**Watch-controlled toy humanoid robot**

**Who it is for**
- Children of five and up, who command it from a wrist remote. Our brand sells it online, mostly as a gift.
- Returns come from toys that arrive broken, fall over or lose their pose.

**What it does**
- Travels forward and back, turns on the spot and dances, with legs that visibly stride: the feet part by at least 12 mm.
- Moves at 0.12 to 0.2 m/s on hard indoor floors, among hair and crumbs.
- Lights its eyes; records a voice and plays it back.
- Has arms that a child can pose and that stay put.
- Obeys our existing watch (infrared, 38 kHz) from in front and from behind, at 3 m.

**Size, mass and power**
- 240 mm tall; at most 190 mm wide with the arms down and 110 mm deep with the feet level.
- 400 g with cells.
- 4.5 V from household cells, with at least 2 hours of driving.

**Safety and abuse**
- EN 71, ASTM F963 and IEC 62115. The cells are reached only with a tool, and opening leaves no loose small part.
- 67 N sideways on a fist or a foot (tension test).
- 20 N forward or back at each sole while the body is held.
- Stands on a 10-degree slope, facing any way.
- Works after a 0.8 m drop, boxed or bare.
- A jammed drive must not overheat anything.

**Volume, cost and maker**
- 100,000 a year.
- Sells at 35 euros; factory cost at most 9 euros.
- The maker is a toy moulder with a hand assembly line. Its moulds take two side slides at most, and it has no ultrasonic welder.

## Design

**A stride without balancing**

The robot must show a stride, yet never fall. True walking needs the weight over one foot at each step. With feet 63 mm apart, 400 g asks 3.9 N x 31.5 mm = 0.12 N m of each ankle, from at least six geared servos with sensors. Nine euros won't buy that.

So both feet stay on the floor and roll. Each has its own motor and wheel. Driven in turn, the feet pull the legs into a stride; driven in opposite directions, they turn the robot. A separate hip motor would time the stride better, but costs a third drive. The hips stay passive.

**Legs that keep the soles flat**

A single pivot at the hip would tip the sole. Each thigh therefore forms a parallelogram with a bar behind it, 29 mm between pivots. At 15 degrees each way the feet part by 2 x 29 x sin 15 = 15 mm.

Two free legs would let the body sag forward or back. An acetal rocker in the pelvis makes the thighs swing against each other. When both soles are pushed the same way it locks, and each ball end carries 20 N x 29 / 7.5 = 77 N. The arm's neck, 3 x 3.8 mm, sees 77 x 2.5 / 7.2 = 27 MPa.

The same push turns the shin about the knee. At the end of the swing the bar's line lies only 9.1 mm from the knee pin, so the bar carries 20 x 87.5 / 9.1 = 192 N.

A sideways pull on a foot is worse for the hip: 67 N x 116 mm = 7.8 N m. One 5 mm pin runs through the hip frame and both thighs, and bends at the frame's end with 7,770 / 12.3 = 630 MPa. Soft wire would yield, so this pin alone is hardened bolt steel. Its 4 mm clip groove, midway between the thigh's bearings, sees 3,885 / 6.28 = 620 MPa. Class 8.8 yields at 640, so it must be 10.9, at 940; the model names no class yet. The pins of bars and knees are 3 mm, of C10C. The bearings are moulded holes; ball bearings would add cost for a slow swing.

**Getting 56 to 1 into a foot**

A 130-size can motor makes 12,500 rpm unloaded on 6 V, so 9,375 on 4.5 V; a load of 0.6 mN m takes off 2,375 and leaves 7,000. Geared for that, at 79 to 1, the robot would do 139 mm/s on fresh cells and fall below 120 as they run down. So the controller measures the cells' voltage and chops the motors' supply to a steady 3.3 V, on which a motor makes 6,875 rpm unloaded and 6,875 - 2,375 = 4,500 under that load.

A 30 mm wheel then needs about 80 rpm. Two stages of 7.5 to 1 would want a 60-tooth wheel, over 30 mm across at module 0.5, which would reach the floor under an axle 15 mm high. Three stages, 8:36, 13:37 and 10:44, give 56.4 to 1, and the largest gear is 22.8 mm across. It clears the floor by 3.6 mm and the sole closes under it.

Speed is pi x 30 x 79.8 / 60 = 125 mm/s, and 192 mm/s unloaded. With 70% efficiency each wheel gets 0.6 x 56.4 x 0.7 = 24 mN m, or 1.6 N at the tread, where 79 to 1 would give 2.2 N. Starting in a quarter of a second takes 0.23 N, and a 10-degree slope 0.8 N, for the whole robot.

The gears are moulded acetal on 2 mm steel shafts, in a closed ABS case that keeps hair out. The motor bridges chop at 0.45 A, so a held motor of 5 ohm takes 0.45 x 0.45 x 5 = 1 W. For a held wheel, that replaces a slip clutch.

**Where the cells go**

Two motors draw 0.5 A, and the electronics 0.1 A. AAA cells hold perhaps 0.7 Ah at that drain, under 1.5 hours; AA cells give about 2.5. But an AA cell is 50 mm long: the feet are full of gears, and the torso holds board, speaker and hips. The head has the room.

In one row the three cells would stand 44 mm high. Two with the third deeper between them take 29 mm, behind a smaller door. The door's M2 screw runs in a brass insert, and a washer on its thread keeps it in the door. Ribs beside the poles keep a reversed cell off the plus contacts.

The price is a high centre of mass, estimated at 114 mm, and 13 mm ahead of the wheels. Each foot stands on its wheel and on a toe roller 55 mm ahead of it. A heel roller, 23 mm behind, hangs 0.8 mm clear and catches a backward push. The robot tips over at about 15 degrees backward or sideways, and 20 forward.

**Arms that hold a pose**

Detents click but give few poses, and plain plastic friction fades with wear. An O-ring sits in each arm joint: a 1.5 mm cord in a 1.2 mm gap, squeezed by a fifth. An arm of 30 g at 55 mm needs 16 mN m; I expect 50 or more from the ring, to be tested. In a fall the joints can turn and give way.

With 67 N at the middle of the fist, the elbow's journal, 10 mm outside and 6 mm inside, sees 67 x 53 / 85 = 42 MPa. That is about where ABS yields. The arm stem is therefore moulded in acetal, which yields at about 65 MPa; how well the rings grip it is to be tested.

**Seen from both sides**

A smoked PC visor hides the face board and passes both eye light and infrared. A second receiver looks out of the back through a translucent dome. Each eye is an opal cup behind a mask with twelve dots, lit by LEDs of three colours.

**Shells for straight-pull moulds**

At 100,000 a year every plastic piece is injection moulded. Head, torso, limbs and balls are split into halves that pull straight; slides are kept for the hip frame, arm stem and leg shells. Shell walls are mostly 1.6 mm, and 1.3 mm in shins, feet and forearms to save mass. Without a welder, halves are screwed, and fists and trims cemented. One screw, 2.3 x 8, serves all 50 places, so the line stocks one driver bit for them.

**Wires and assembly**

Twelve wires pass the hollow neck, whose bore is about 9 x 15 mm. Two motor leads run down each leg close to the pivots, clamped at the board and at the gear case. Five plugs end on the main board.

Gear cases are closed first, then foot, leg and hips. Two E-clips, pushed in through the thighs' tops, hold the legs on the hip pin. The front shell lies on its face and takes button, board, hips, head and arms; the back is plugged in and closed with five screws. Service follows the same way back, as far as the pressed and cemented pieces allow.

**Check against the brief**

- Height: met, 240 mm to the crown.
- Width and depth: met, about 168 of 190 and 97 of 110 mm.
- Mass: missed. I estimate 460 g with cells. The 60 g too many are 15% of all but the cells, and thinner walls would weaken it for the drop: can the buyer accept 460 g?
- Speed: not shown. While the motors get their 3.3 V, the sum gives 0.125 m/s loaded and 0.192 unloaded, both only 4% inside the limits; the real load and the motors' scatter must be measured. Once the cells give them less than 3.2 V, it falls below 0.12 under load. The speed on fresh and on tired cells is to be tested, and so are hair and crumbs, which can reach the wheels and rollers.
- Stride: 15 mm of travel for 12, met; that the passive legs follow the feet is to be tested.
- Turning, dancing, eyes and voice: provided for, though the boards are drawn without their chips, LEDs and front receiver; to be tested.
- Poses: to be tested.
- Watch at 3 m, front and back: to be tested.
- Supply: met, three AA cells, 4.5 V. Two hours of driving: about 2.5 expected, to be tested.
- Cells behind a tool, nothing loose: met. The standards as a whole: to be tested.
- 67 N on fist and foot: to be tested. The elbow's acetal yields at 65 / 42 = 1.5 times its stress, the shoulder's ABS stub, with 67 x 78 / 166 = 31 MPa, at 1.3 times.
- 20 N at each sole: to be tested. The bar's 3 mm hip pin sees 192 x 4.2 / 2.65 = 300 MPa, about where drawn C10C yields: it must become hardened bolt steel too.
- 10-degree slope: with its arms down it doesn't tip over, on the estimated centre of mass. Both arms swung back shift that by 2 x 30 x 55 / 460 = 7 mm and leave about 11 degrees backward: to be weighed in that pose, and if short, the heel rollers must move back. There is no brake; that gear friction keeps it from rolling is to be tested at 56 to 1, where the motors hold it back 29% less than at 79.
- 0.8 m drop: to be tested.
- Held wheel: 1 W; its temperature is to be tested.
- Slides and welding: met, with two slides for the hip frame, one for the arm stem and each leg shell, and no weld.
- Cost: not costed; the maker must quote against the 9 euros before release. Passive hips, moulded bearings, two motors and one size of tapping screw serve it.

Two more points stay open: the gear cases' dowels have 0.03 mm of play, less than moulding scatters, so some covers will press on lightly until the holes are fitted to the first mouldings. And the two motor plugs are alike; only the final test catches a swap, so their leads must be marked.

design.py (build123d, millimetres) builds the pieces and their assembly, and ends with product, the parts list, where each made piece names the folder of its shop programs. Its other words: bodies: what moves as one, the first standing still; joins: how the copies of a body hold; joints: a tree, each at 0 in the pose drawn; flexible: thin and springy; stops: copies that meet at the end of a range; loops: pins that close a linkage; couples: gears, screws, belts and cables; followers: pushed along until they touch; rolls: how it runs on the floor; cables: drawn only; order: each copy with the way it comes from, and how far; show: about six seconds of the product at work; along: threaded on before the wire is fixed; yearly: how many are made in a year; spec: the ratings, loads, sizes and flows of such a product; drives: what moves each axis; tools: tool points with their payload. Part 1 of 4:

FILE: design.py
"""A watch-controlled toy biped. x is forward, y is to the robot's left, z is up."""
from bisect import bisect
from functools import cache
from itertools import accumulate
from math import acos, asin, atan2, copysign, cos, degrees, hypot, pi, radians, sin, tan

from build123d import *


WALL = 1.6
LIMB_WALL = 1.3  # shins, feet and forearms, which their deep curves stiffen
DRAFT = 0.6  # bosses, ribs and bores
SKIN_DRAFT = 2  # shells, at the parting line
TRIM = 1.2  # thickness of the cemented trims
CEMENT = 0.05  # bond line under a trim
PLAY = 0.2
GROOVE = 0.2  # depth of the panel lines
SEAM = 0.05  # each half stands this far off its parting plane
FAR = 60  # a length that passes through any piece

# Skins: (axis along the rows, axis across, axis of the pull), fullness of the four quarters, rows.
# A row is: place along, from and to across, height on the plus side and on the minus side of the parting.
HEAD_X = 3  # parting of the head
HEAD_ROWS = ((0, 170.5, 239, 44, 33.5), (12, 170.7, 238.5, 43, 32.7), (22, 172, 236.5, 39.5, 30.3), (29, 174.5, 232.5, 35, 26.7),
             (34, 178.5, 227.5, 29.3, 22.7), (38, 184.5, 220, 20.7, 17.5), (40.3, 191, 212, 11, 10.5), (41, 195, 207.5, 6.5, 6.5))
HEAD = ("YZX", (2.25, 3.2, 2.1, 2.5), tuple((-y, *r) for y, *r in HEAD_ROWS[:0:-1]) + HEAD_ROWS)
TORSO = ("ZYX", (2, 2, 2.3, 2.3), tuple((z, -w, w, front, back) for z, w, front, back in (
    (99.5, 3.5, 3.5, 3.5), (100.5, 10, 9.5, 9.5), (103.5, 17, 17.5, 18), (110, 24.5, 25, 25.5), (117, 29.5, 29.5, 30.3), (124, 33.5, 32, 32.3),
    (136, 36.5, 32.5, 31.8), (148, 36, 28.5, 28), (157, 34, 23.5, 22.7), (164, 30, 18, 17), (167.3, 23.5, 13, 12), (168.3, 12, 7, 6.5))))
FOOT_PLAN = (3, 2.6, 3, 2.6)
FOOT = ("ZXY", FOOT_PLAN, tuple((z, heel, toe, w, w) for z, heel, toe, w in (
    (-3, -40.2, 55.5, 27.2), (4, -39.8, 55.3, 27), (12, -38.5, 54.7, 26.4), (20, -35.7, 53, 25.6), (28, -31.5, 48.7, 24.3), (35, -26, 42, 22.5),
    (39.5, -19.5, 35, 19.5), (42.5, -10, 28, 13.5), (43.5, 0, 21, 7))))
SOLE = ("ZXY", FOOT_PLAN, ((1.5, -38.7, 54.2, 25.9, 25.9), (2.6, -39.7, 55.2, 26.9, 26.9), (4.2, -40, 55.5, 27.2, 27.2)))
SOLE_DISH = ("ZXY", FOOT_PLAN, ((2.8, -37.9, 53.4, 25.1, 25.1), (6, -38.2, 53.7, 25.4, 25.4)))
ANKLE = ("ZXY", (3.3, 3, 3.3, 3), ((30, -21.5, 26.5, 17, 17), (44, -20.5, 26, 16.5, 16.5), (56, -20, 25, 16, 16)))
SHIN = ("ZXY", (3.3, 3, 3.3, 3), tuple((z, calf, front, w, w) for z, calf, front, w in (
    (45.5, -13, 18, 10), (46.3, -17, 22.5, 14.5), (48, -20.7, 26, 18.5), (51.5, -22.7, 28.2, 21), (60, -24, 29.2, 22), (70, -23.3, 28.2, 21),
    (80, -21.2, 25.7, 18.8), (87, -19, 23, 16.8), (93, -16.5, 20.5, 14.7))))
THIGH = ("ZXY", (3, 3, 3.6, 3.6), (  # about the hip axis
    (-27, -15.3, 20, 12.3, 9.7), (-19, -16, 19.5, 13, 10), (-12, -17, 17, 13, 10), (-4, -16.8, 13.5, 12.7, 10), (3, -12.5, 10.5, 11.7, 9.7),
    (7, -8, 7.5, 9.5, 8.5), (9, -4, 4, 5.5, 5.5)))
FOREARM = ("ZXY", (3.8, 3.8, 3, 3), tuple((z, -w, w, out, inner) for z, w, out, inner in (  # about the shoulder's centre
    (-67, 8, 9, 7.5), (-66, 12, 13, 10), (-63, 15.3, 16.2, 12.3), (-56, 16.8, 18.2, 13.5), (-46, 15.7, 16, 13.2), (-34, 13, 12.2, 11.7),
    (-28, 11.2, 10.3, 10.2), (-26, 9.7, 9.2, 9), (-25, 7.5, 7.5, 7.5))))

LEG_Y = 31.5
THIGH_Y = 28.5  # parting of the thigh, and middle of the bar
HIP_X = -3
KNEE_Z = 87.5
THIGH_L = 29
HIP_RANGE = 15
STRIDE = 12
HIP_Z = KNEE_Z + THIGH_L * cos(radians(STRIDE))
SHOULDER = (0, 46.5, 159.5)
SHOULDER_TILT = 18  # the swing axis rises outward
LIFT_LOW, LIFT_HIGH = 0, 62  # from square to the swing axis
LIFT = {1: 9, -1: 11}  # left and right arm
SWING = {1: 75, -1: -6}  # forward

# Screws for plastics, all 2.3 x 8, and their bosses
SCREW_L = 8
PILOT, CLEAR_D, BOSS_D, WELL_D, WELL_OUT, WELL_FLOOR = 1.8, 2.6, 5, 5.2, 7.6, 1.5
SPIGOT_D, SPIGOT_L = 4.2, 1
TONGUE = 1.4  # the trims' locating tongues
RIB = 1.2
WEB, CRUSH_RIB = 0.9, 0.4  # ribs behind a face that shows; ribs that take up a bore's draft

# Head. Outlines are (y, z); the third number is a corner's radius
HEAD_SCREWS = ((18.5, 233), (-18.5, 233), (30, 183), (-30, 183))
HEAD_JOINTS = (0, 0, 7, 7)  # the wells reach this far into the front shell, so that its bosses can be cored to the wall
SCOOPS = ((1, 4.5, -7.5), (-1, 4.5, -7.5))  # the upper wells open outward by (y, z), from this x on
EAR_Z, EAR_D, EAR_FACE, EAR_STUB, EAR_TAB, EAR_LEAN = 201.3, 21.5, 44.3, 14, 18.3, 5
EAR_RINGS = (37, 48)
CREASE_Y = 30
VISOR_HALF = ((32, 177.4, 7), (32.6, 200, 60), (32.3, 221.8, 1))
VISOR_X, VISOR_APEX = 30, (-10, 0, 202)  # where that outline lies, and where the visor's bevelled edges meet
VISOR_KEY = (1.6, 222, 225.2)  # half width, from z, to z: it centres the visor
LEDGE, SEAT = 3.2, 1.7  # depths under the skin of a ledge's back and of its face
CROWN_HALF = ((7, 28.5, 1), (10.5, 18, 8), (10.5, 0, 8), (7.5, -9, 1))  # (y, x)
CROWN_TONGUE = 10
DOOR_Y, DOOR_Z, DOOR_GAP = 29, (188, 224.7), 0.25
DOOR_SCREW, DOOR_SEAT = (-11, 182.8), -19.5
DOOR_TONGUES = (12, -12)
DOOR_THREAD, DOOR_SCREW_L, INSERT_D, INSERT_L, RETAINER_D, RETAINER_T = 2, 6, 3, 4, 4.5, 0.4  # an M2 screw in a brass insert, kept in the door by a retaining washer
NAPE_PANEL = (19, 174.6, 194)  # half width, from z, to z
NAPE_AT, NAPE_D, NAPE_TIP, NAPE_WELL, NAPE_FLOOR = (11.5, 181), 4.4, -21.5, 9.4, -17.5  # the power button in its finger well
NAPE_SEAT, NAPE_FLANGE = NAPE_FLOOR + RIB, 5.9
SWITCH_W, SWITCH_H, SWITCH_OUT, SWITCH_TRAVEL = 7, 7.2, 12, 2.5
SWITCH_X = NAPE_SEAT + RIB + PLAY + SWITCH_OUT
KEEPER_REACH, KEEPER_T = 6.8, 2.4  # from the keeper's screw to the middle of the switch
KEEPER_SCREW = (NAPE_AT[0] - KEEPER_REACH, NAPE_AT[1])
NECK_D, NECK_Z = 32, 168.6
NECK_STUB, NECK_FLANGE = (6, 9), (12.5, 162.8, 165.8)  # half sizes in x and y; half width, from z, to z
MIC_Z, MIC_SEAT = 173, 15.5
MIC_PORT = (3, 169.4, 170.9)  # width, from z, to z
# AA cells (IEC R6), staggered to pass the door
CELL_D, CELL_L, CELL_PITCH = 14.3, 50.3, 14.8
BAY_Y, BAY_Z, BAY_R, TRAY_WALL = 27.4, 206, 7.45, 1.4
CELL_X = -15.1
DEEP_X = CELL_X + CELL_PITCH * cos(radians(30))
CELLS = ((CELL_X, BAY_Z + CELL_PITCH / 2, 1), (DEEP_X, BAY_Z, -1), (CELL_X, BAY_Z - CELL_PITCH / 2, 1))  # x, z, and the side of the plus pole
CONTACT_T, CONTACT_R, TAB_W = 0.38, 4.5, 3
END_TAB_Z = 11
GUARD_H, GUARD_OFF, RIBBON_W, RIBBON_T, RIBBON_TAIL = 1.1, 5.3, 8, 0.12, 18
WING_X, WING_Z = CELL_X + 5, CELL_PITCH / 2 + GUARD_OFF + 1  # corner of a contact's outer edge, which runs in a groove
SPRING_D, SPRING_WIRE, SPRING_FREE, SPRING_COILS = 4.5, 0.4, 7, 3
SPRING_L = 2 * (BAY_Y - CONTACT_T) - CELL_L
SPRING_OFF = 2.3  # the outer springs stand this far out from their cells' axes, and let the deep cell pass between them
SPRINGS = [(x, z + way * SPRING_OFF, plus) for (x, z, plus), way in zip(CELLS, (1, 0, -1))]
# Face board and eye mask
BOARD_T = 1.2
FACE_BOARD_X, FACE_BOARD, FACE_BOARD_Z = 24, (50, 27), 200.5
FACE_POSTS = ((20.5, 209.5), (-20.5, 209.5))
MASK_X = 35
EYE_Y, EYE_Z, DOT_PITCH, DOT = 11, 197.5, (4.3, 3.7), (1.3, 2.4)
LIGHT_BOX, DIFFUSER_T = (8.3, 6, 1.5), 0.9  # half width, half height, corner
RECEIVER_Z, RECEIVER_WINDOW = 209, (13, 205.4)  # half width and lower edge: the receiver sees 60 degrees to each side and upward

# Torso
TORSO_SCREWS = ((20.5, 163.3), (-20.5, 163.3), (31.8, 136), (-31.8, 136))
BACK_SCREW, BACK_SEAT = (0, 121.5), -21
CHEST_HALF = ((9.7, 150, 1), (15.3, 157.7, 2), (15.3, 172))
BUTTON_HALF = ((4.5, 123.4, 0.8), (6, 126, 0.8), (10, 126.5, 1), (9.3, 137.8, 1.5), (6, 139, 2))
BUTTON_Z, BUTTON_SEAT = 131.5, 28.6
PELVIS_HALF = {1: ((12.5, 95), (12, 106, 6), (7.3, 114.5, 1)), -1: ((12.5, 95), (12.5, 104.5, 6), (9, 110.5, 1))}
PELVIS_PEG = {1: (0, 109), -1: (0, 106.5)}
PEG_D = 3
PLUG_Z, PLUG_D, PLUG_TIP, PLUG_SEAT = 162.5, 7, -20.5, -13.2  # the dome over the rear infrared receiver
RECEIVER_W, RECEIVER_T, RECEIVER_FOOT = 5, 2.8, 4.9  # width, depth, and from its lens to its foot
BACK_RIBS = (149, 151.5, 154)
SPEAKER_Z, SPEAKER_SEAT, SPEAKER_D, SPEAKER_H, SPEAKER_RIM = 140.5, -22, 28, 5, 1.1
SPEAKER_HOLES = ((0, 141.7), (5, 147), (-5, 147), (5, 136.5), (-5, 136.5))
CLAMP_Y, CLAMP_T, FOAM_T, FOAM_SET = 17.3, 2.4, 1.5, 1  # the speaker's clamp; its foam ring, free and squeezed
MAIN_BOARD_X, MAIN_BOARD, MAIN_BOARD_Z, MAIN_POST_Y = 16.8, (40, 28), 138.5, 15.5
TACT_H, TACT_TRAVEL, TACT_GAP = 7, 0.25, 0.3
HIP_GAP = 17.9
HIP_ARCH = ((-22, -22), (-20, -1, 20), (-8.5, 10, 11), (8, 10, 11), (16, 0, 15), (29, -22))  # (x, z) from the hip
CRADLE_Y, CHEEK_X = 16.8, {1: 9, -1: -17.7}

# Arm, from the ball's centre
BALL_R, BALL_FLAT, BALL_FACE, SHIELD_R = 15.8, 10, 15.7, 16.5
SHIELD = ((-12, -9.5), (-2, -10, 6), (8, -6, 7), (8, 6, 7), (1.5, 10, 2), (1.5, 18), (-12, 18))
SOCKET_D, SOCKET_L = 22, 4.4
JOURNAL_D, STUB_D, RING_CORD = 10, 13, 1.5  # an O-ring, squeezed by a fifth, holds each joint of the arms
GLAND_D, STUB_GLAND = (d + 2 * 0.8 * RING_CORD for d in (JOURNAL_D, STUB_D))
JOURNAL_WALL, FLANGE_T, STEM_FLANGE, STUB_FLANGE = 2, 1.9, 15.4, 16.4
BALL_PEG, BALL_SCREW_X, PIVOT_TIP = (-3.5, 10.8), -12.7, -9.3
HUB_D, HUB_W, HUB_CAM, STEM_D = 16, 12.6, (3, -1.8), 12.6
PIVOT_D, HUB_GLAND, HUB_CORE = 7, 4.2, (7.5, -4.5)
ELBOW, WRIST = -25, -67
JOURNAL_L, JOURNAL_LIP, JOURNAL_FLANGE = 3.3, 1.4, 14.4
FOREARM_SCREWS = ((0, -34.4), (0, -57.6))
FACET = ((4.5, -30, 1), (8.3, -54, 1.5))  # the flat on the forearm's outer side: (x, z)
FACET_Y = (11.4, 18.6)
FIST_W, FINGER_W, CUFF_D = 11.7, 5.4, 13
PALM = ((-8, -1.5, 3.2), (12.5, -1.5, 3.2), (11, -20.7, 4), (2.5, -20.7, 3.2), (2.5, -10, 0.5), (-8, -10, 3.2))
FINGER = ((7.5, -14.5, 2), (7.5, -21.5, 2.5), (-11, -20.8, 4), (-11, -7, 3), (-4, -7, 2.5), (-4, -14.5, 0.5))
THUMB = ((1, -5.8), (-9.5, -10.3), 6.4)
HAND_PAD = (8.3, 7, 0.5)  # half width, half length, height
KNUCKLE = (-7, -16.8)
FIST_PEGS = ((8.8, -13), (-5.2, -4.4))

# Hip, thigh and bar. (x, z) from the hip axis
BAR_AT = (-10.5, -4)
BAR_W, BAR_EYE, BAR_T = 8, 7.2, 4.4
HIP_D, HIP_PIN_L = 5, 77  # one hardened pin carries both thighs, each on two bearings 19 apart
CLIP_GROOVE, CLIP_D, CLIP_T = 4, 9, 0.7  # E-clips DIN 6799-4 keep the legs on it
PIN_D, BAR_PIN_L, KNEE_PIN_L, PIVOT_PLAY = 3, 64, 30, 0.1
KNURL, GRIP, GRIP_L = 0.06, 0.09, 4  # how tight a knurl sits in its seat, and at the waist of the hip frame; how far a cored seat grips
HIP_BOSS, HIP_TUBE, BAR_BOSS = 8.4, 7, 6.2
THIGH_IN, THIGH_END, THIGH_CHAMFER = 10, -22.5, 15.5
THIGH_SCREW = (10, -15.5)
KNEE_TONGUE = ((-5.5, -18), (14.5, -18), (14.5, -33, 3), (-5.5, -35, 5))
TONGUE_Y = {1: 10.5, -1: 7.5}
ROCKER_X, ROCKER_ARM, ROCKER_T, ROCKER_BALL, ROCKER_PEG = 7.5, 21.5, 3, 5, 6
ROCKER_HALF = ((ROCKER_ARM, 1.8), (19, 1.9), (16, 4), (0, 7))
WIRE_X = 9  # where the motor leads leave the thigh

# Leg, from the floor under the knee
SOLE_Z, SOLE_TOP, LEG_Z = 1.5, 2.8, 4.3
SHIN_TOP = ((35, 88.6), (-30, 86.6))
KNEE_D, KNEE_IN, KNEE_FACE = 20, 13.5, 20
LEG_SCREWS = ((-15.3, 76.5), (22, 56), (-22, 30.5), (42, 27.5))
SHIN_PANEL = ((-17.5, 53, 5), (21.5, 53, 5), (16.5, 80.5, 4), (-13, 80.5, 4))
CALF_RIBS = (70, 74.7, 79.4)
CALF_STEP = ((11, 47.3), (7, 53, 1))
PANEL_X, PANEL_Y, PANEL_LEAN, PANEL_T, PANEL_PEGS = 0.5, 27.3, 4, 2.4, ((0, 6), (0, 20))
PANEL_RIM, PANEL_BEVEL = 1.2, 4.5
PANEL_HALF = ((21.8, -2, 3.5), (14.2, 27.6, 3.5))  # (x, z) from the leg's lower edge
KNEE_PAD_HALF, KNEE_PAD_TONGUE = ((5.8, 66, 1.5), (13, 88, 1.5)), (71, 77)
INSTEP_HALF, INSTEP_TONGUE = ((7, 40.5, 12), (16.8, 34.3, 1), (13, 23.5)), (30, 35)  # (y, x)
TOE_HALF, TOE_TONGUE = ((15, 4.6, 0.8), (17.7, 16.6, 0.8), (0, 26.2, 1)), (10, 17)
SOLE_SCREWS = ((-12, 22.4), (38, 16))  # (x, y): one pair beside the wheel, and one that keeps the toe shut on its roller's pin
SOLE_SEAT, SOLE_HEAD, SOLE_BOSS, SOLE_CORE = 4.9, 3.5, 4.6, 2.8
ROLLER_D, ROLLER_W, ROLLER_PIN_L = 8, 14, 20
# Each foot stands on its wheel and its toe roller, with the weight 13 ahead of the wheels. The heel roller runs clear of the floor, and only catches a push backward
HEEL_LIFT = 0.8
ROLLERS = ((-32, ROLLER_D / 2 + HEEL_LIFT), (46, ROLLER_D / 2))

# Foot drive: three spur stages, 56.4 to 1
MODULE, SHIFT, BACKLASH, MESH_PLAY = 0.5, 0.4, 0.03, 0.05
STAGES = ((8, 36), (13, 37), (10, 44))
CENTRES = [MODULE * sum(pair) / 2 + MESH_PLAY for pair in STAGES]
WHEEL_D, WHEEL_Y, TYRE_T, TYRE_GRIP = 30, (-4, 2), 2, 0.1
TYRE_LUGS, TYRE_LUG = 6, (7, 1.8, 0.6)  # they key the tyre to the rim: length, width, height
AXLE = (-9, WHEEL_D / 2)
MOTOR_AT = (18.5, 12.5)
SECOND_AT = (AXLE[0] + CENTRES[2] * cos(radians(42)), AXLE[1] + CENTRES[2] * sin(radians(42)))
SPAN = hypot(MOTOR_AT[0] - SECOND_AT[0], MOTOR_AT[1] - SECOND_AT[1])
BEARING = atan2(MOTOR_AT[1] - SECOND_AT[1], MOTOR_AT[0] - SECOND_AT[0]) + acos((SPAN**2 + CENTRES[1] ** 2 - CENTRES[0] ** 2) / (2 * SPAN * CENTRES[1]))
FIRST_AT = (SECOND_AT[0] + CENTRES[1] * cos(BEARING), SECOND_AT[1] + CENTRES[1] * sin(BEARING))
CASE_Y, CASE_ROOF, CASE_WALL = 6.2, 15.4, 1.3
GEAR_Y = (6.4, 10, 12.8, 15.2)  # the planes between the three stages
SHAFT_D, SHAFT_L, SHAFT_Y, RUNNING_PLAY = 2, 14, 3.6, 0.15
SHAFT_SEAT = SHAFT_D - 0.015  # a light press stands the gear shafts upright until the cover shuts them in
RUNNING_D = SHAFT_D + RUNNING_PLAY
AXLE_L, AXLE_HEAD, AXLE_BOSS_Y = 18, (3, 1.8), 3.5  # the output gear is pressed up to the head, and the wheel onto the tip
CASE_SCREWS = ((-13.5, 31), (26, 25), (10, 34.6))  # the last one also holds a wire clamp
CASE_DOWELS, DOWEL_D, DOWEL_L = ((-21.8, 22), (31, 20.5)), 2, 3
CASE_LUGS, LUG_Z, LUG_T = ((33.4, 1.5), (-25.2, 12.5)), 9, 2.4
MOTOR_D, MOTOR_FLATS, MOTOR_L, MOTOR_BOSS, MOTOR_SHAFT_L = 20.1, 15.1, 25, 6.1, 9  # a 130 can motor

# Wire pads and sockets, (x, y) on their boards
PAD_PITCH, WIRE_D, SUPPLY_D = 2.54, 0.9, 1.1
CLEAT_AT, CLEAT_W, CLEAT_T = 4, 6, 1.8  # a wire clamp: from its screw to its groove, width, thickness
PH_PITCH, PH_END, PH_SIDES, PH_H, PH_MATED, PH_WALL, PH_FLOOR = 2, 1.95, (-2.8, 1.7), 6, 8, 0.5, 1.15  # JST PH
SOCKETS = {"cells": ((-10.5, 12), 180, 4), "head": ((9.5, 12), 180, 8), "back": ((18, 3), 90, 5),
           "left motor": ((-3.5, -12), 0, 2), "right motor": ((-10.5, -12), 0, 2)}  # on the main board's back: first pin, the way the row runs, poles
FACE_PADS = (-6.35, -11.3, 6)


X, Y, Z = Vector(1, 0, 0), Vector(0, 1, 0), Vector(0, 0, 1)
AXES = {"X": X, "Y": Y, "Z": Z}


def evened(rows, count):
    """Rows at even steps, on curves that pass through the given ones and never overshoot them."""
    steps = [hypot(b[0] - a[0], max(abs(v - u) for u, v in zip(a[1:], b[1:]))) for a, b in zip(rows, rows[1:])]
    rates = [[(v - u) / h for u, v in zip(a, b)] for a, b, h in zip(rows, rows[1:], steps)]
    slopes = [rates[0], *([2 * p * q / (p + q) if p * q > 0 else 0 for p, q in zip(a, b)] for a, b in zip(rates, rates[1:])), rates[-1]]
    starts, out = [0, *accumulate(steps)], []
    for i in range(count):
        s = i * starts[-1] / (count - 1)
        k = min(bisect(starts, s) - 1, len(steps) - 1)
        t, h = (s - starts[k]) / steps[k], steps[k]
        out.append([(1 + 2 * t) * (1 - t) ** 2 * a + t * (1 - t) ** 2 * h * p + t * t * (3 - 2 * t) * b + t * t * (t - 1) * h * q
                    for a, b, p, q in zip(rows[k], rows[k + 1], slopes[k], slopes[k + 1])])
    return out


def arch(axes, along, start, end, height, fullness, lean, tip):
    """Half a section: a superellipse over the parting plane. Its flanks lean in, and its plane tips, for draft."""
    t, u, v = (AXES[a] for a in axes)
    v = v + t * tip * copysign(1, height)
    middle, half, fine = (start + end) / 2, (end - start) / 2, []
    for k in range(201):
        turn = pi * (1 - cos(pi * k / 200)) / 2
        power = 2 / fullness[turn > pi / 2]
        rise = sin(turn) ** power if 0 < k < 200 else 0
        fine.append((middle + (half - lean * abs(height) * rise) * copysign(abs(cos(turn)) ** power, cos(turn)), height * rise))
    run = [0, *accumulate(hypot(b[0] - a[0], b[1] - a[1]) for a, b in zip(fine, fine[1:]))]
    points = []
    for k in range(11):
        i = min(bisect(run, run[-1] * k / 10) - 1, 199)
        share = (run[-1] * k / 10 - run[i]) / (run[i + 1] - run[i])
        across, high = (a + (b - a) * share for a, b in zip(fine[i], fine[i + 1]))
        points.append(t * along + u * across + v * high)
    ways = [(v * copysign(1, height) * way - u * lean).normalized() * run[-1] / 10 for way in (1, -1)]
    return Edge.make_spline(points, ways, parameters=list(range(11)), scale=False)


@cache
def skin(form, inset=0.0):
    """The solid inside a skin, set in by inset (out, if negative)."""
    axes, fullness, rows = form
    rows, sections = evened(rows, min(2 * len(rows), 23)), []
    for k, row in enumerate(rows):
        before, after = rows[max(k - 1, 0)], rows[min(k + 1, len(rows) - 1)]
        growth = [way * (after[i] - before[i]) / (after[0] - before[0]) for i, way in ((1, -1), (2, 1), (3, 1), (4, 1))]
        shift = inset * sin(atan2(sum(growth), 4))
        less = [inset * hypot(1, g) - g * shift for g in growth]
        along, start, end = row[0] + shift, row[1] + less[0], row[2] - less[1]
        lean = tan(radians(SKIN_DRAFT)) * min(hypot(1, growth[0]), 2)
        tip = tan(radians(DRAFT)) * (1 - 2 * k / (len(rows) - 1)) * (form not in (SOLE, SOLE_DISH))
        sections.append([arch(axes, along, start, end, row[3] - less[2], fullness[:2], lean, tip), arch(axes, along, start, end, less[3] - row[4], fullness[2:], lean, tip)])
    ends = [Face(Wire([half, Edge.make_line(half @ 1, half @ 0)])) for half in (*sections[0], *sections[-1])]
    return Solid(Shell([*Shell.make_loft([Wire(section) for section in sections]).faces(), *ends])).fix()


def mirrored(half):
    """An outline that is symmetric in its first coordinate, from the corners of one half."""
    return [*half, *((-c[0], *c[1:]) for c in half[::-1] if c[0])]


def both_sides(corners):
    return [corners, [(-c[0], *c[1:]) for c in corners]]


def face_of(corners):
    """A flat face through corners (u, v) or (u, v, radius)."""
    points, edges, ends = [Vector(*c[:2]) for c in corners], [], []
    for k, corner in enumerate(corners):
        here, radius = points[k], corner[2] if len(corner) > 2 else 0
        back, on = (points[k - 1] - here).normalized(), (points[(k + 1) % len(points)] - here).normalized()
        half = acos(max(-1, min(1, back.dot(on)))) / 2
        ends.append((here + back * radius / tan(half), here + on * radius / tan(half)))
        if radius:
            edges.append(Edge.make_three_point_arc(ends[-1][0], here + (back + on).normalized() * (radius / sin(half) - radius), ends[-1][1]))
    edges += [Edge.make_line(a[1], b[0]) for a, b in zip(ends, ends[1:] + ends[:1]) if (a[1] - b[0]).length > 1e-6]
    return Face(Wire(edges))


def grown(corners, by):
    """The same outline, moved out all round (in, if negative)."""
    points = [Vector(*c[:2]) for c in corners]
    hand, out = copysign(1, sum(a.cross(b).Z for a, b in zip(points, points[1:] + points[:1]))), []
    for k, corner in enumerate(corners):
        a, b = (points[k] - points[k - 1]).normalized(), (points[(k + 1) % len(points)] - points[k]).normalized()
        moved = points[k] + (a + b).cross(Z) * hand * by / (1 + a.dot(b))
        radius = max(corner[2] + by * copysign(1, a.cross(b).Z * hand), 0.2) if len(corner) > 2 and corner[2] else 0
        out.append((moved.X, moved.Y, radius))
    return out


def plane_at(axis, level):
    """Sketches square to X have (y, z) as their coordinates, to Y (x, z), and to Z (x, y)."""
    return {"X": Plane.YZ.offset(level), "Y": Plane.XZ.offset(-level), "Z": Plane.XY.offset(level)}[axis]


def prism(axis, corners, start, end, draft=0.0):
    """An outline drawn out along an axis from start to end; with draft it narrows toward the end."""
    if not draft:
        return Solid.extrude(plane_at(axis, start) * face_of(corners), AXES[axis] * (end - start))
    top = grown(corners, -abs(end - start) * tan(radians(draft)))
    return Solid.make_loft([plane_at(axis, level) * face_of(c).outer_wire() for level, c in ((start, corners), (end, top))], ruled=True)


def oblong(u0, u1, v0, v1, radius=0.0):
    return [(u0, v0, radius), (u1, v0, radius), (u1, v1, radius), (u0, v1, radius)]


def stroke(a, b, width):
    """The outline of a slot with round ends about a and b."""
    a, b = Vector(*a), Vector(*b)
    on = (b - a).normalized() * width / 2
    side = on.cross(Z)
    return [(p.X, p.Y, width / 2) for p in (a - on - side, a - on + side, b + on + side, b + on - side)]


def rod(axis, at, d, start, end, draft=0.0):
    """A round pin along an axis, d across at its start; with draft it narrows toward its end."""
    base = Plane(plane_at(axis, start).from_local_coords((*at, 0)), z_dir=AXES[axis] * copysign(1, end - start))
    if not draft:
        return Solid.make_cylinder(d / 2, abs(end - start), base)
    return Solid.make_cone(d / 2, d / 2 - abs(end - start) * tan(radians(draft)), abs(end - start), base)


def turned(profile):
    """A profile of (radius, height) corners, revolved about Z."""
    return Solid.revolve(Plane.XZ * face_of(profile), 360, Axis.Z)


def line_round(axis, corners, start, end, width=0.6):
    """A thin wall along an outline: it cuts a panel line."""
    return prism(axis, grown(corners, width / 2), start, end).cut(prism(axis, grown(corners, -width / 2), start, end))


def swapped(corners):
    return [(c[1], c[0], *c[2:]) for c in corners]


def moved(corners, u, v):
    return [(c[0] + u, c[1] + v, *c[2:]) for c in corners]


def cushion(axis, corners, start, end, edge):
    """A drafted block whose far edge is rounded."""
    block = prism(axis, corners, start, end, 1.5)
    return block.fillet(edge, block.faces().sort_by(Axis((0, 0, 0), AXES[axis] * (end - start)))[-1].edges()) if edge > 0.5 else block


def beyond(axis, side, level=SEAM):
    """All that lies on the other side of a parting plane than the piece."""
    return prism(axis, oblong(-300, 300, -300, 300), side * level, -side * 100)


def shaped(first, plus=(), less=(), inside=None):
    """One tool body out of several: the first with others added, others taken away, and clipped."""
    with BuildPart() as tool:
        add(first)
        for shapes, mode in ((plus, Mode.ADD), (less, Mode.SUBTRACT), (inside, Mode.INTERSECT)):
            if shapes:
                add(shapes, mode=mode)
    return tool.part


def raised(form, height, shapes):
    """Pads that stand on a skin."""
    return shaped(shapes, inside=skin(form, -height))


def sunk(form, depth, shapes):
    """Cutters that reach only so far under a skin."""
    return shaped(shapes, less=skin(form, depth))


def layer(form, outer, inner, shape):
    """What lies of a shape between two insets of a skin."""
    return shaped(shaped(shape, inside=skin(form, outer)), less=skin(form, inner))


def post(axis, at, top, side, length=40, cored=40):
    """A screw boss that stands from a wall on that side; unless it is long, it is cored down to that wall."""
    return rod(axis, at, BOSS_D, top, top + side * length, -DRAFT).cut(rod(axis, at, PILOT, top, top + side * min(length, cored), 0.5))


def spigot(axis, at, side):
    """The tip of a boss, which enters the well of the other half."""
    return rod(axis, at, SPIGOT_D, side * SEAM, -side * (SEAM + SPIGOT_L), 2).cut(rod(axis, at, PILOT, side * SEAM, -side * 2, -1))


def well(axis, at, side, end=SEAM):
    """The outside of a screw well."""
    return rod(axis, at, WELL_OUT, side * end, side * FAR, -DRAFT)


def well_bores(axis, at, side, end=SEAM):
    floor = end + SPIGOT_L + WELL_FLOOR
    return [rod(axis, at, WELL_D, side * floor, side * FAR, -DRAFT), rod(axis, at, CLEAR_D, side * (end - 1), side * (floor + 1)),
            rod(axis, at, SPIGOT_D + PLAY, side * (end - 1), side * (end + SPIGOT_L))]


def web(axis, at, toward, side):
    """A rib that ties a boss to the wall beside it."""
    way = Vector(*toward).normalized()
    a, b, half = Vector(*at) + way * 1.7, Vector(*at) + way * 12, way.cross(Z) * WEB / 2
    return prism(axis, [(p.X, p.Y) for p in (a - half, a + half, b + half, b - half)], side * 0.6, side * FAR * 0.7, -0.5)


def lead_in(axis, at, d, face, into, size=0.4):
    """The countersink at the mouth of a bore, which runs from that face in the direction of into."""
    return rod(axis, at, d + 2 * size + 0.4, face - into * 0.2, face + into * (size + 0.1), 45)


def on_axis(axis, at, level, side):
    """The place of a part on an axis, with its own z toward that side."""
    return Plane(plane_at(axis, level).from_local_coords((*at, 0)), x_dir=X if axis != "X" else Y, z_dir=AXES[axis] * side).location


def other_hand(part):
    with BuildPart() as twin:
        add(part)
        mirror(about=Plane.XZ, mode=Mode.REPLACE)
    return twin.part


def socket_place(hand):
    """Hand is 1 on the left and -1 on the right. Its z is the swing axis, pointing out."""
    return Pos(SHOULDER[0], hand * SHOULDER[1], SHOULDER[2]) * Rot(hand * (SHOULDER_TILT - 90), 0, 0)


def ball_place(hand):
    """The ball's y is the swing axis."""
    return Pos(SHOULDER[0], hand * SHOULDER[1], SHOULDER[2]) * Rot(hand * SHOULDER_TILT, 0, 0) * Rot(0, -SWING[hand], 0)


def arm_place(hand):
    """The arm hangs along -z from the ball's centre."""
    return ball_place(hand) * Rot(hand * LIFT[hand], 0, 0)


def thigh_place(hand):
    return Pos(HIP_X, hand * THIGH_Y, HIP_Z) * Rot(0, -hand * STRIDE, 0)


def leg_place(hand):
    """The leg's origin lies on the floor under the knee."""
    return Pos(HIP_X + hand * THIGH_L * sin(radians(STRIDE)), hand * LEG_Y, 0)


def bar_place(hand):
    return Pos(HIP_X + BAR_AT[0], hand * THIGH_Y, HIP_Z + BAR_AT[1]) * Rot(0, -hand * STRIDE, 0)


# Head: drawn about its parting plane, which stands at HEAD_X
VISOR = mirrored(VISOR_HALF)
CROWN = swapped(moved(mirrored(CROWN_HALF), 0, -HEAD_X))
DOOR = [(-DOOR_Y, DOOR_Z[0], 3), (DOOR_SCREW[0] - 5.7, DOOR_Z[0], 0.6), (DOOR_SCREW[0] - 5.7, DOOR_SCREW[1] - 5.7, 5), (DOOR_SCREW[0] + 5.7, DOOR_SCREW[1] - 5.7, 5),
        (DOOR_SCREW[0] + 5.7, DOOR_Z[0], 0.6), (DOOR_Y, DOOR_Z[0], 3), (DOOR_Y, DOOR_Z[1], 3), (-DOOR_Y, DOOR_Z[1], 3)]
BAY = moved(swapped(mirrored([(CELL_PITCH / 2 + BAY_R + 0.5, -FAR), (CELL_PITCH / 2 + BAY_R, CELL_X + BAY_R, 5.5), (BAY_R + 0.2, CELL_X + BAY_R),
                              (BAY_R, DEEP_X + BAY_R, 7)])), -HEAD_X, BAY_Z)
BAY_FLOOR = DEEP_X + BAY_R - HEAD_X
EAR_KEY_X = EAR_STUB / 2 * sin(radians(EAR_LEAN))


def bay(more=0.0):
    """The room of the cells, or with more the tray round it."""
    ends = prism("X", oblong(-BAY_Y - more, BAY_Y + more, BAY_Z - 30, BAY_Z + 30), BAY_FLOOR + more + 1, -FAR + 1, -0.5)
    return shaped(prism("Y", grown(BAY, more) if more else BAY, -40, 40), inside=ends)


def window(more=0.0):
    """A funnel through the visor's outline, widening outward all round."""
    outline = plane_at("X", VISOR_X) * face_of(grown(VISOR, more)).outer_wire()
    return Solid.make_loft([outline.scale(size, about=VISOR_APEX) for size in (0.5, 1.5)], ruled=True)


def visor_key(more=0.0):
    half, low, high = VISOR_KEY
    return prism("X", grown(oblong(-half, half, low, high), more), 20, FAR)


def neck_room(side, more=0.0):
    """The inside of the collar, and the way for the wires through the stub."""
    floor = prism("X", oblong(-20, 20, NECK_Z + WALL - more, NECK_Z + 8), -side, side * 20, DRAFT)
    half_x, half_y = (size - WALL + more for size in NECK_STUB)
    return [shaped(floor, inside=rod("Z", (0, 0), NECK_D - 2 * (WALL - more), 160, 180)),
            prism("X", oblong(-half_y, half_y, NECK_FLANGE[1] - 2.5, NECK_Z + 3), -side, side * half_x, DRAFT)]


def head_outside(side):
    """Half the head with its ear rings and its neck, still solid."""
    flange_y, low, high = NECK_FLANGE
    with BuildPart() as head:
        add(skin(HEAD))
        lower_ring = shaped(rod("Y", (0, EAR_Z), EAR_RINGS[1], -FAR, FAR), less=[prism("Z", oblong(-FAR, FAR, -FAR, FAR), EAR_Z + 4, 260), prism("Y", oblong(-FAR, FAR, 150, 260), -30, 30)])
        add(raised(HEAD, 0.25, lower_ring))
        add(raised(HEAD, 0.5, [rod("Y", (0, EAR_Z), EAR_RINGS[0], way * 30, way * FAR) for way in (1, -1)]))
        add(shaped(prism("X", oblong(-20, 20, NECK_Z, NECK_Z + 7), -side, side * 20, DRAFT), inside=rod("Z", (0, 0), NECK_D, 160, 180)))
        add(prism("X", mirrored([(flange_y, low), (flange_y, high), (NECK_STUB[1], high), (NECK_STUB[1], NECK_Z + 1)]), -side, side * NECK_STUB[0], DRAFT))
        add(beyond("X", side), mode=Mode.SUBTRACT)
        creases = [prism("X", oblong(way * CREASE_Y - 0.3, way * CREASE_Y + 0.3, DOOR_Z[1] + 1.5, 240), -1, side * FAR) for way in (1, -1)]
        add(sunk(HEAD, GROOVE, creases), mode=Mode.SUBTRACT)
    return head.part


def head_openings(more=0.0):
    """For the stubs and keys of the ears, and for the crown's tongue."""
    key = oblong(EAR_KEY_X - 1.1 - more, EAR_KEY_X + 1.1 + more, EAR_Z, EAR_Z + EAR_STUB / 2 + 1.7 + more)
    slot = oblong(-(TONGUE + PLAY) / 2 - more, (TONGUE + PLAY) / 2 + more, -CROWN_TONGUE / 2 - more, CROWN_TONGUE / 2 + more)
    return [*(rod("Y", (0, EAR_Z), EAR_STUB + 2 * more, way * 36, way * 46) for way in (1, -1)), *(prism("Y", key, way * 36, way * 46) for way in (1, -1)), prism("Z", slot, 234, 244)]


def head_bosses():
    """In the front shell, each tied to the wall beside it."""
    return [Pos(joint, 0, 0) * part for at, joint in zip(HEAD_SCREWS, HEAD_JOINTS) for part in (post("X", at, SEAM * bool(joint), 1), web("X", at, (at[0], at[1] - EAR_Z), 1))]


def mic_port(more=0.0):
    width, low, high = MIC_PORT
    return prism("X", grown(oblong(-width / 2, width / 2, low, high), more), MIC_SEAT - HEAD_X + 1 - more, NECK_D / 2 + 1)


def make_head_front():
    ledge = sunk(HEAD, LEDGE, window(1.5))
    seat = MIC_SEAT - HEAD_X
    mic_tube = shaped(rod("X", (0, MIC_Z), 8.5, seat - 3, 36, -DRAFT), less=rod("X", (0, MIC_Z), 5.4, seat - 4, 37, 1))
    with BuildPart() as shell:
        add(head_outside(1))
        add(shaped(skin(HEAD, WALL), plus=neck_room(1), less=[ledge, mic_tube, *head_bosses()]), mode=Mode.SUBTRACT)
        add([Pos(joint, 0, 0) * spigot("X", at, 1) for at, joint in zip(HEAD_SCREWS, HEAD_JOINTS)])
        add(sunk(HEAD, SEAT, shaped(window(), plus=visor_key(0.15))), mode=Mode.SUBTRACT)
        add(window(-2.5), mode=Mode.SUBTRACT)
        add(head_openings(), mode=Mode.SUBTRACT)
        add([rod("X", (0, MIC_Z), 6.1, seat, 0, -0.5), rod("X", (0, MIC_Z), 5.5, seat - 1, seat + 2.2, 1), mic_port()], mode=Mode.SUBTRACT)
    return shell.part


def doorway(more=0.0):
    return prism("X", grown(DOOR, more - 0.2), -12, -36, -1)


def door_notches():
    return [prism("X", oblong(y - 4, y + 4, DOOR_Z[1] - 2.1, DOOR_Z[1] + 8), -32, 0, -DRAFT) for y in DOOR_TONGUES]


def tongue_ways(more=0.0):
    """The door's tongues dip through these on their way under the rim"""
    return sunk(HEAD, LEDGE + 1.3 + more, [prism("X", grown(oblong(y - 3.8, y + 3.8, DOOR_Z[1] - 5.2, DOOR_Z[1] - 1.9), more), -12, -40) for y in DOOR_TONGUES])


def door_pocket(more=0.0):
    return rod("X", (DOOR_SCREW[0], DOOR_SCREW[1] - 0.4), WELL_OUT + 1.2 + 2 * more, DOOR_SEAT - HEAD_X + more, -FAR, -DRAFT)


def nape_well(more=0.0):
    return rod("X", NAPE_AT, NAPE_WELL + 2 * more, NAPE_FLOOR - HEAD_X + more, -FAR, -2)


def switch_holder():
    """A socket for the power switch, a guide for its button's flange, and the boss of its keeper"""
    back, seat = SWITCH_X - HEAD_X, NAPE_SEAT - HEAD_X
    pocket = moved(oblong(-SWITCH_W / 2, SWITCH_W / 2, -SWITCH_W / 2, SWITCH_W / 2), *NAPE_AT)
    return shaped(prism("X", grown(pocket, RIB + 0.1), back - 0.1, seat - 3, -DRAFT), plus=rod("X", KEEPER_SCREW, BOSS_D, back, -FAR, -DRAFT),
                  less=[prism("X", grown(pocket, 0.05), back - SWITCH_H, back + 1, -DRAFT), rod("X", NAPE_AT, NAPE_FLANGE + 0.3, seat, back, -DRAFT),
                        rod("X", KEEPER_SCREW, PILOT, back, seat - 2, 0.5)])


def nape_panel():
    """A line that runs over the door and the shell below it."""
    half, low, high = NAPE_PANEL
    return line_round("X", oblong(-half, half, low, high, 3), -8, -FAR)


def scoops(more=0.0):
    return [prism("X", stroke((y + dy / 20, z + dz / 20), (y + dy, z + dz), WELL_D - 0.1 + 2 * more), x + more, -30, -DRAFT) for (y, z), (dy, dz, x) in zip(HEAD_SCREWS, SCOOPS)]

def make_head_rear():
    ledge = sunk(HEAD, LEDGE, shaped(prism("X", grown(DOOR, 0.6), -10, -36, -10), less=door_notches()))
    seat = DOOR_SEAT - HEAD_X
    with BuildPart() as shell:
        add(head_outside(-1))
        add(shaped(skin(HEAD, WALL), plus=neck_room(-1), less=[ledge, door_pocket(RIB), nape_well(RIB), switch_holder(), *(well("X", at, -1, 0) for at in HEAD_SCREWS)]), mode=Mode.SUBTRACT)
        add([rod("X", at, WELL_OUT - 0.3, joint - SEAM, -1, -DRAFT) for at, joint in zip(HEAD_SCREWS, HEAD_JOINTS) if joint])
        add(shaped(bay(TRAY_WALL), inside=skin(HEAD, WALL / 2)))
        add(rod("X", DOOR_SCREW, 2 * INSERT_D + 0.4, seat + INSERT_L + 3, seat, -DRAFT))
        add([post("X", at, FACE_BOARD_X - HEAD_X, -1, length=FACE_BOARD_X - HEAD_X - BAY_FLOOR + 1, cored=15) for at in FACE_POSTS])
        add(sunk(HEAD, SEAT, doorway()), mode=Mode.SUBTRACT)
        add([bay(), door_pocket(), nape_well(), rod("X", NAPE_AT, NAPE_D + 0.3, NAPE_FLOOR - HEAD_X - 1, NAPE_SEAT - HEAD_X + 1)], mode=Mode.SUBTRACT)
        add([rod("X", DOOR_SCREW, RETAINER_D + 0.3, seat - 1, seat + RETAINER_T + 0.1), rod("X", DOOR_SCREW, INSERT_D, seat, seat + RETAINER_T + 0.1 + INSERT_L),
             rod("X", DOOR_SCREW, DOOR_THREAD + 0.4, seat, seat + INSERT_L + 1.8)], mode=Mode.SUBTRACT)
        add(sunk(HEAD, GROOVE, shaped(nape_panel(), inside=prism("Z", oblong(-FAR, 0, -30, 30), 170, DOOR_Z[0] - 0.6))), mode=Mode.SUBTRACT)
        add([Pos(joint, 0, 0) * bore for at, joint in zip(HEAD_SCREWS, HEAD_JOINTS) for bore in well_bores("X", at, -1)], mode=Mode.SUBTRACT)
        add([*head_openings(), *scoops(), *tab_slots(), tongue_ways()], mode=Mode.SUBTRACT)
        cradles = [prism("X", oblong(y - 0.5, y + 0.5, BAY_Z - BAY_R - 0.5, BAY_Z + BAY_R + 0.5), DEEP_X - HEAD_X + 2, BAY_FLOOR + 0.5) for y in (20, -20)]  # for the deep cell
        add(shaped(cradles, less=rod("Y", (DEEP_X - HEAD_X, BAY_Z), CELL_D + PLAY, -FAR, FAR)))
        add(shaped(pole_guards(), less=wing_grooves(), inside=bay(TRAY_WALL / 2)))
    return shell.part


def pole_guards():
    """A rib beside each pole guides the contact, and keeps the flat end of a reversed cell off a plus contact"""
    return [prism("X", oblong(*sorted((end * (BAY_Y - GUARD_H), end * (BAY_Y + 2))), *sorted((z + way * GUARD_OFF, z + way * 10))), x - HEAD_X + BAY_R + 2, x - HEAD_X - 0.5, DRAFT)
            for end in (1, -1) for (x, z, _), way in zip(CELLS, (1, end, -1))]


def wing_grooves():
    """The contacts' outer edges slide into the outer ribs, up to the grooves' ends"""
    wings = oblong(BAY_Y - CONTACT_T - 0.05, BAY_Y + 0.05, BAY_Z - WING_Z - PLAY / 2, BAY_Z + WING_Z + PLAY / 2)
    return [prism("X", c, WING_X - HEAD_X + 0.05, CELL_X - HEAD_X - 1, -DRAFT) for c in both_sides(wings)]


def tab_slots():
    """The contacts' tabs pass the tray's floor here."""
    return [prism("X", oblong(way * (BAY_Y - 1), way * (BAY_Y + 0.02), z - TAB_W / 2, z + TAB_W / 2), x - 4, x + 3)
            for way in (1, -1) for x, z in ((BAY_FLOOR, BAY_Z), (CELL_X + BAY_R - HEAD_X, BAY_Z + way * END_TAB_Z))]


def make_battery_door():
    seat, top = DOOR_SEAT - HEAD_X, DOOR_Z[1] - DOOR_GAP
    with BuildPart() as door:
        add(layer(HEAD, 0, WALL, doorway(-DOOR_GAP)))
        add(layer(HEAD, 0.8, LEDGE - 0.3, [prism("X", oblong(y - 3.5, y + 3.5, top - 1.5, top - 0.05), -12, -FAR) for y in DOOR_TONGUES]))
        add([prism("X", oblong(y - 3.1, y + 3.1, top + 0.05, top + 5), -12, -FAR, -1) for y in DOOR_TONGUES], mode=Mode.SUBTRACT)  # draft over the tongues
        add(layer(HEAD, WALL + 0.15, LEDGE - 0.1, [prism("X", oblong(y - 3.1, y + 3.1, top - 1.3, top + 1.8), -12, -FAR) for y in DOOR_TONGUES]))
        add(shaped(rod("X", DOOR_SCREW, WELL_OUT - 0.2, seat, -FAR, -DRAFT), inside=skin(HEAD, 0.8)))
        ribs = [prism("X", oblong(y - 0.5, y + 0.5, BAY_Z - 11, BAY_Z + 11), CELL_X - HEAD_X - 4.5, -40, -DRAFT) for y in DOOR_TONGUES]  # they keep the cells down
        add(shaped(ribs, less=[rod("Y", (CELL_X - HEAD_X, BAY_Z + way * CELL_PITCH / 2), CELL_D + PLAY, -20, 20) for way in (1, -1)], inside=skin(HEAD, 0.8)))
        add([rod("X", DOOR_SCREW, WELL_D - 0.2, seat - WELL_FLOOR, -FAR, -DRAFT), rod("X", DOOR_SCREW, DOOR_THREAD + 0.4, seat + 1, seat - 3)], mode=Mode.SUBTRACT)
        corners = [prism("X", c, -12, -FAR) for c in both_sides(oblong(DOOR_TONGUES[0] + 3.6, 40, DOOR_Z[1] - 7.2, 230))]  # thinned to swing clear of the ledge
        add(shaped(corners, inside=skin(HEAD, 0.95)), mode=Mode.SUBTRACT)
        label = nape_panel().cut(prism("Z", oblong(-70, 0, -30, 30), 170, DOOR_Z[0] + 1))
        add(sunk(HEAD, GROOVE, [label, prism("X", stroke((-18, 206), (18, 206), 0.8), -12, -FAR)]), mode=Mode.SUBTRACT)
    return door.part


def make_visor():
    with BuildPart() as visor:
        add(layer(HEAD, -0.05, SEAT - CEMENT, shaped(window(-0.15), plus=visor_key())))
    return visor.part


def make_crown_panel():
    with BuildPart() as crown:
        add(layer(HEAD, -1, -CEMENT, prism("Z", CROWN, 220, 250)))
        add(layer(HEAD, -0.5, WALL + 0.3, prism("Z", oblong(-TONGUE / 2, TONGUE / 2, 0.1 - CROWN_TONGUE / 2, CROWN_TONGUE / 2 - 0.1), 230, 250)))
    return crown.part


def make_ear_cap():
    """Its face lies at z = 0, and its tab points along y."""
    stub, rim = EAR_STUB / 2 - 0.05, EAR_D / 2
    with BuildPart() as ear:
        add(turned([(0, 0), (rim - 1.7, 0, 0.8), (rim, -1.6, 0.8), (rim + 0.05, -3.05), (stub, -2.7), (stub, -4.9), (stub - 0.4, -5.3), (stub - RIB, -5.3), (stub - RIB - 0.1, -WALL), (0, -WALL)]))
        tab = prism("Z", mirrored([(5.2, rim - 2.5), (3.7, EAR_TAB, 1.5)]), -6, 0, 4)
        add(shaped(tab, inside=turned([(stub + 0.5, -0.5), (rim, -0.5), (EAR_TAB + 2, -2.4), (EAR_TAB + 2, -5.4), (rim, -3.1), (stub + 0.5, -2.7)])))
        add(prism("Z", oblong(-0.9, 0.9, stub - 0.6, stub + 1.5), -2, -4.9))  # key
    return ear.part


def make_nape_button():
    """The power button. Its flange bears at z = 0, and its tip points along z."""
    r, tip = NAPE_D / 2, NAPE_SEAT - NAPE_TIP
    with BuildPart() as button:
        add(turned([(0, tip), (r - 0.06, tip, 1.2), (r, 0), (NAPE_FLANGE / 2, 0), (NAPE_FLANGE / 2, -RIB), (r - RIB, -RIB), (r - RIB - 0.08, tip - RIB), (0, tip - RIB)]))
    return button.part


def make_switch_keeper():
    """It lies between the switch's two rows of pins, and holds it in its socket"""
    with BuildPart() as keeper:
        with BuildSketch():
            Circle(BOSS_D / 2 + 0.4)
            add(face_of(stroke((0, 0), (KEEPER_REACH + 1, 0), 4.2)))
            Circle(CLEAR_D / 2, mode=Mode.SUBTRACT)
        extrude(amount=KEEPER_T)
    return keeper.part


MASK_DEPTH = MASK_X - FACE_BOARD_X - BOARD_T
EYE_BOX = oblong(-LIGHT_BOX[0], LIGHT_BOX[0], -LIGHT_BOX[1], LIGHT_BOX[1], LIGHT_BOX[2])


def make_eye_diffuser():
    """An opal cup over the LEDs of one eye: its floor glows evenly behind all twelve dots. The mask holds its rim on the board"""
    with BuildPart() as cup:
        add(prism("Z", grown(EYE_BOX, -0.1), MASK_DEPTH - 0.05, 0, -DRAFT))
        add(prism("Z", grown(EYE_BOX, -0.1 - DIFFUSER_T), MASK_DEPTH - 0.05 - DIFFUSER_T, -1, -DRAFT), mode=Mode.SUBTRACT)
    return cup.part


def make_eye_mask():
    """It lies on the face board at z = 0; x is the robot's y, and y its z."""
    front, (wide, high) = MASK_DEPTH, FACE_BOARD
    with BuildPart() as mask:
        with BuildSketch(Plane.XY.offset(front)):
            with Locations((0, FACE_BOARD_Z + 0.5)):
                RectangleRounded(wide + 2, high + 2, 5)
            with Locations((EYE_Y, EYE_Z), (-EYE_Y, EYE_Z)):
                with GridLocations(*DOT_PITCH, 4, 3):
                    SlotOverall(DOT[1], DOT[0], rotation=90, mode=Mode.SUBTRACT)
            add(face_of(oblong(-RECEIVER_WINDOW[0], RECEIVER_WINDOW[0], RECEIVER_WINDOW[1], RECEIVER_Z + 20, 2)), mode=Mode.SUBTRACT)
        extrude(amount=RIB + 0.2)
        for y in (EYE_Y, -EYE_Y):  # light boxes
            box = moved(EYE_BOX, y, EYE_Z)
            add(prism("Z", grown(box, RIB), front, 2, DRAFT).cut(prism("Z", box, front, 2, -DRAFT)))
        add([rod("Z", at, WELL_OUT - 0.4, 0, front, -DRAFT) for at in FACE_POSTS])
        add([rod("Z", at, d, z, front + 2, -draft) for at in FACE_POSTS for d, z, draft in ((WELL_D - 0.2, WELL_FLOOR, DRAFT), (CLEAR_D, -1, 0))], mode=Mode.SUBTRACT)
    return mask.part


def bare_board(size, holes):
    with BuildPart() as board:
        with BuildSketch():
            RectangleRounded(*size, 2)
            with Locations(*holes):
                Circle(CLEAR_D / 2, mode=Mode.SUBTRACT)
        extrude(amount=BOARD_T)
    return board.part


FACE_HOLES = [(y, z - FACE_BOARD_Z) for y, z in FACE_POSTS]
MAIN_HOLES = [(way * MAIN_POST_Y, BUTTON_Z - MAIN_BOARD_Z) for way in (1, -1)]


def make_face_board():
    return bare_board(FACE_BOARD, FACE_HOLES)


def make_main_board():
    return bare_board(MAIN_BOARD, MAIN_HOLES)


# Contacts lie in the flat, with the robot's x, and with y from the middle of the bay. Their tabs pass the tray's slots and are folded over
TAB, EYE_D, FOLD_R = TAB_W / 2 - 0.1, 1, 0.1
FOLD = (FOLD_R + CONTACT_T / 2) * pi / 2
BRIDGE_FOLD, END_FOLD = DEEP_X + BAY_R + TRAY_WALL + 0.02, CELL_X + BAY_R + TRAY_WALL + 0.02
BRIDGE_EDGE, END_SHOULDER = GUARD_OFF - 0.05, CELL_X + BAY_R - 0.05  # one runs along the deep cell's rib, the other stands on the tray's step
BRIDGE = [(CELL_X - CONTACT_R, -WING_Z, 4), (WING_X, -WING_Z, 0.2), (WING_X, -9, 2), (CELL_X + BAY_R, -CONTACT_R, 1), (DEEP_X + CONTACT_R, -CONTACT_R, 1),
          (DEEP_X + CONTACT_R, -TAB, 0.4), (BRIDGE_FOLD + 2.5, -TAB, 0.8), (BRIDGE_FOLD + 2.5, TAB, 0.8), (DEEP_X + CONTACT_R, TAB, 0.4), (DEEP_X + CONTACT_R, BRIDGE_EDGE, 1),
          (DEEP_X - 3, BRIDGE_EDGE, 2), (CELL_X + 5, -2, 1), (CELL_X - CONTACT_R, -2, 2)]
END = [(CELL_X - CONTACT_R, 2, 2), (CELL_X + 3, 2, 1), (END_SHOULDER, BAY_R, 0.4), (END_SHOULDER, END_TAB_Z - TAB, 0.2), (END_FOLD + 4.8, END_TAB_Z - TAB, 0.8),
       (END_FOLD + 4.8, END_TAB_Z + TAB, 0.8), (WING_X, END_TAB_Z + TAB, 0.2), (WING_X, WING_Z, 0.2), (CELL_X - CONTACT_R, WING_Z, 4)]
SOLDER_EYE = (END_FOLD + 3.4, END_TAB_Z)


def contact_blank(outline, eye=None):
    with BuildPart() as blank:
        with BuildSketch():
            add(face_of(outline))
            if eye:
                with Locations(eye):
                    Circle(EYE_D / 2, mode=Mode.SUBTRACT)
        extrude(amount=CONTACT_T)
    return blank.part


def folded(blank, x, y):
    """A contact whose tab is folded down at x, behind the tray."""
    tab = shaped(blank, inside=prism("Z", oblong(x + FOLD, FAR, -FAR, FAR), -1, 1))
    with BuildPart() as contact:
        add(blank)
        split(bisect_by=Plane.YZ.offset(x), keep=Keep.BOTTOM)
        revolve(plane_at("X", x) * face_of(oblong(y - TAB, y + TAB, 0, CONTACT_T)), Axis((x, 0, -FOLD_R), Y), 90)
        add(Pos(x + FOLD_R, 0, -FOLD_R) * Rot(0, 90, 0) * Pos(-x - FOLD, 0, 0) * tab)
    return contact.part


def make_bridge_contact():
    return folded(contact_blank(BRIDGE), BRIDGE_FOLD, 0)


def make_end_contact():
    return folded(contact_blank(END, SOLDER_EYE), END_FOLD, END_TAB_Z)


def make_cell_spring():
    with BuildPart() as spring:
        with BuildSketch():
            Circle(SPRING_D / 2)
            Circle(SPRING_D / 2 - SPRING_WIRE, mode=Mode.SUBTRACT)
        extrude(amount=SPRING_L)
    return spring.part


# Torso
CHEST, BUTTON = mirrored(CHEST_HALF), mirrored(BUTTON_HALF)
SOCKET_END = -BALL_FLAT - PLAY
BAR_X, BAR_Z = HIP_X + BAR_AT[0], HIP_Z + BAR_AT[1]
ROCKER_AT = HIP_X + ROCKER_X


def socket(inset=0.0):
    """The cone that carries a shoulder; with an inset, a room inside it."""
    end = SOCKET_END - SOCKET_L * inset / WALL
    return turned([(0, end + 0.3), (SOCKET_D / 2 - inset + (SOCKET_END - end) / 8, end - 0.35), (SOCKET_D / 2 - inset + 2, SOCKET_END - 16), (0, SOCKET_END - 16)])


def socket_bore(more=0.0):
    """Two lips for the stub, and between them the ring's gland, which flares at the parting so that the shells don't pinch the ring."""
    bore, gland, near, far = (STUB_D + 0.3) / 2 + more, STUB_GLAND / 2 + more, SOCKET_END - RIB + more, SOCKET_END - SOCKET_L + RIB - more
    flare = prism("Z", mirrored([(0, -gland - 0.4), (0.42 * gland, -0.89 * gland), (0.42 * gland, 0.89 * gland), (0, gland + 0.4)]), near - 0.05, far + 0.05)
    return shaped(turned([(0, SOCKET_END + 2), (bore, SOCKET_END + 2), (bore, near + 0.1), (gland, near), (gland, far), (bore, far - 0.1), (bore, far - 3), (0, far - 3)]), plus=flare)


def torso_openings(side, more=0.0):
    """For the neck, the shoulders and the thighs."""
    half_x, half_y = (size + 0.1 + more for size in NECK_STUB)
    arches = shaped(prism("Y", grown(moved(HIP_ARCH, HIP_X, HIP_Z), more), -45, 45), less=prism("X", oblong(more - HIP_GAP, HIP_GAP - more, 85, 135), side * 35, -side * 35, DRAFT))
    return [prism("X", oblong(-half_y - 0.1, half_y + 0.1, NECK_FLANGE[1] + 1.5, 172), -side, HEAD_X + side * half_x, DRAFT), arches, *(socket_place(hand) * socket_bore(more) for hand in (1, -1))]


def torso_outside(side, pads):
    with BuildPart() as torso:
        add(skin(TORSO))
        add(raised(TORSO, 0.5, pads))
        add([socket_place(hand) * socket() for hand in (1, -1)])
        add(beyond("X", side), mode=Mode.SUBTRACT)
    return torso.part


def torso_room(side, features):
    """The room in a torso shell, less what stands in it."""
    neck_seat = prism("X", oblong(-NECK_FLANGE[0] - 1, NECK_FLANGE[0] + 1, NECK_FLANGE[2] + 0.05, 172), -side, side * 20, DRAFT)
    sleeves = [socket_place(hand) * rod("Z", (0, 0), SOCKET_D + 2, SOCKET_END, SOCKET_END - SOCKET_L - 0.5) for hand in (1, -1)]
    return shaped(shaped(skin(TORSO, WALL), less=sleeves), plus=[socket_place(hand) * socket(WALL) for hand in (1, -1)], less=[neck_seat, *features])


def cheeks(side):
    """Walls that close the hip arches before and behind the thighs."""
    return [prism("X", c, CHEEK_X[side], side * 36, -DRAFT) for c in both_sides(oblong(HIP_GAP - 1.5, HIP_GAP + 0.3, 95, HIP_Z + 6))]
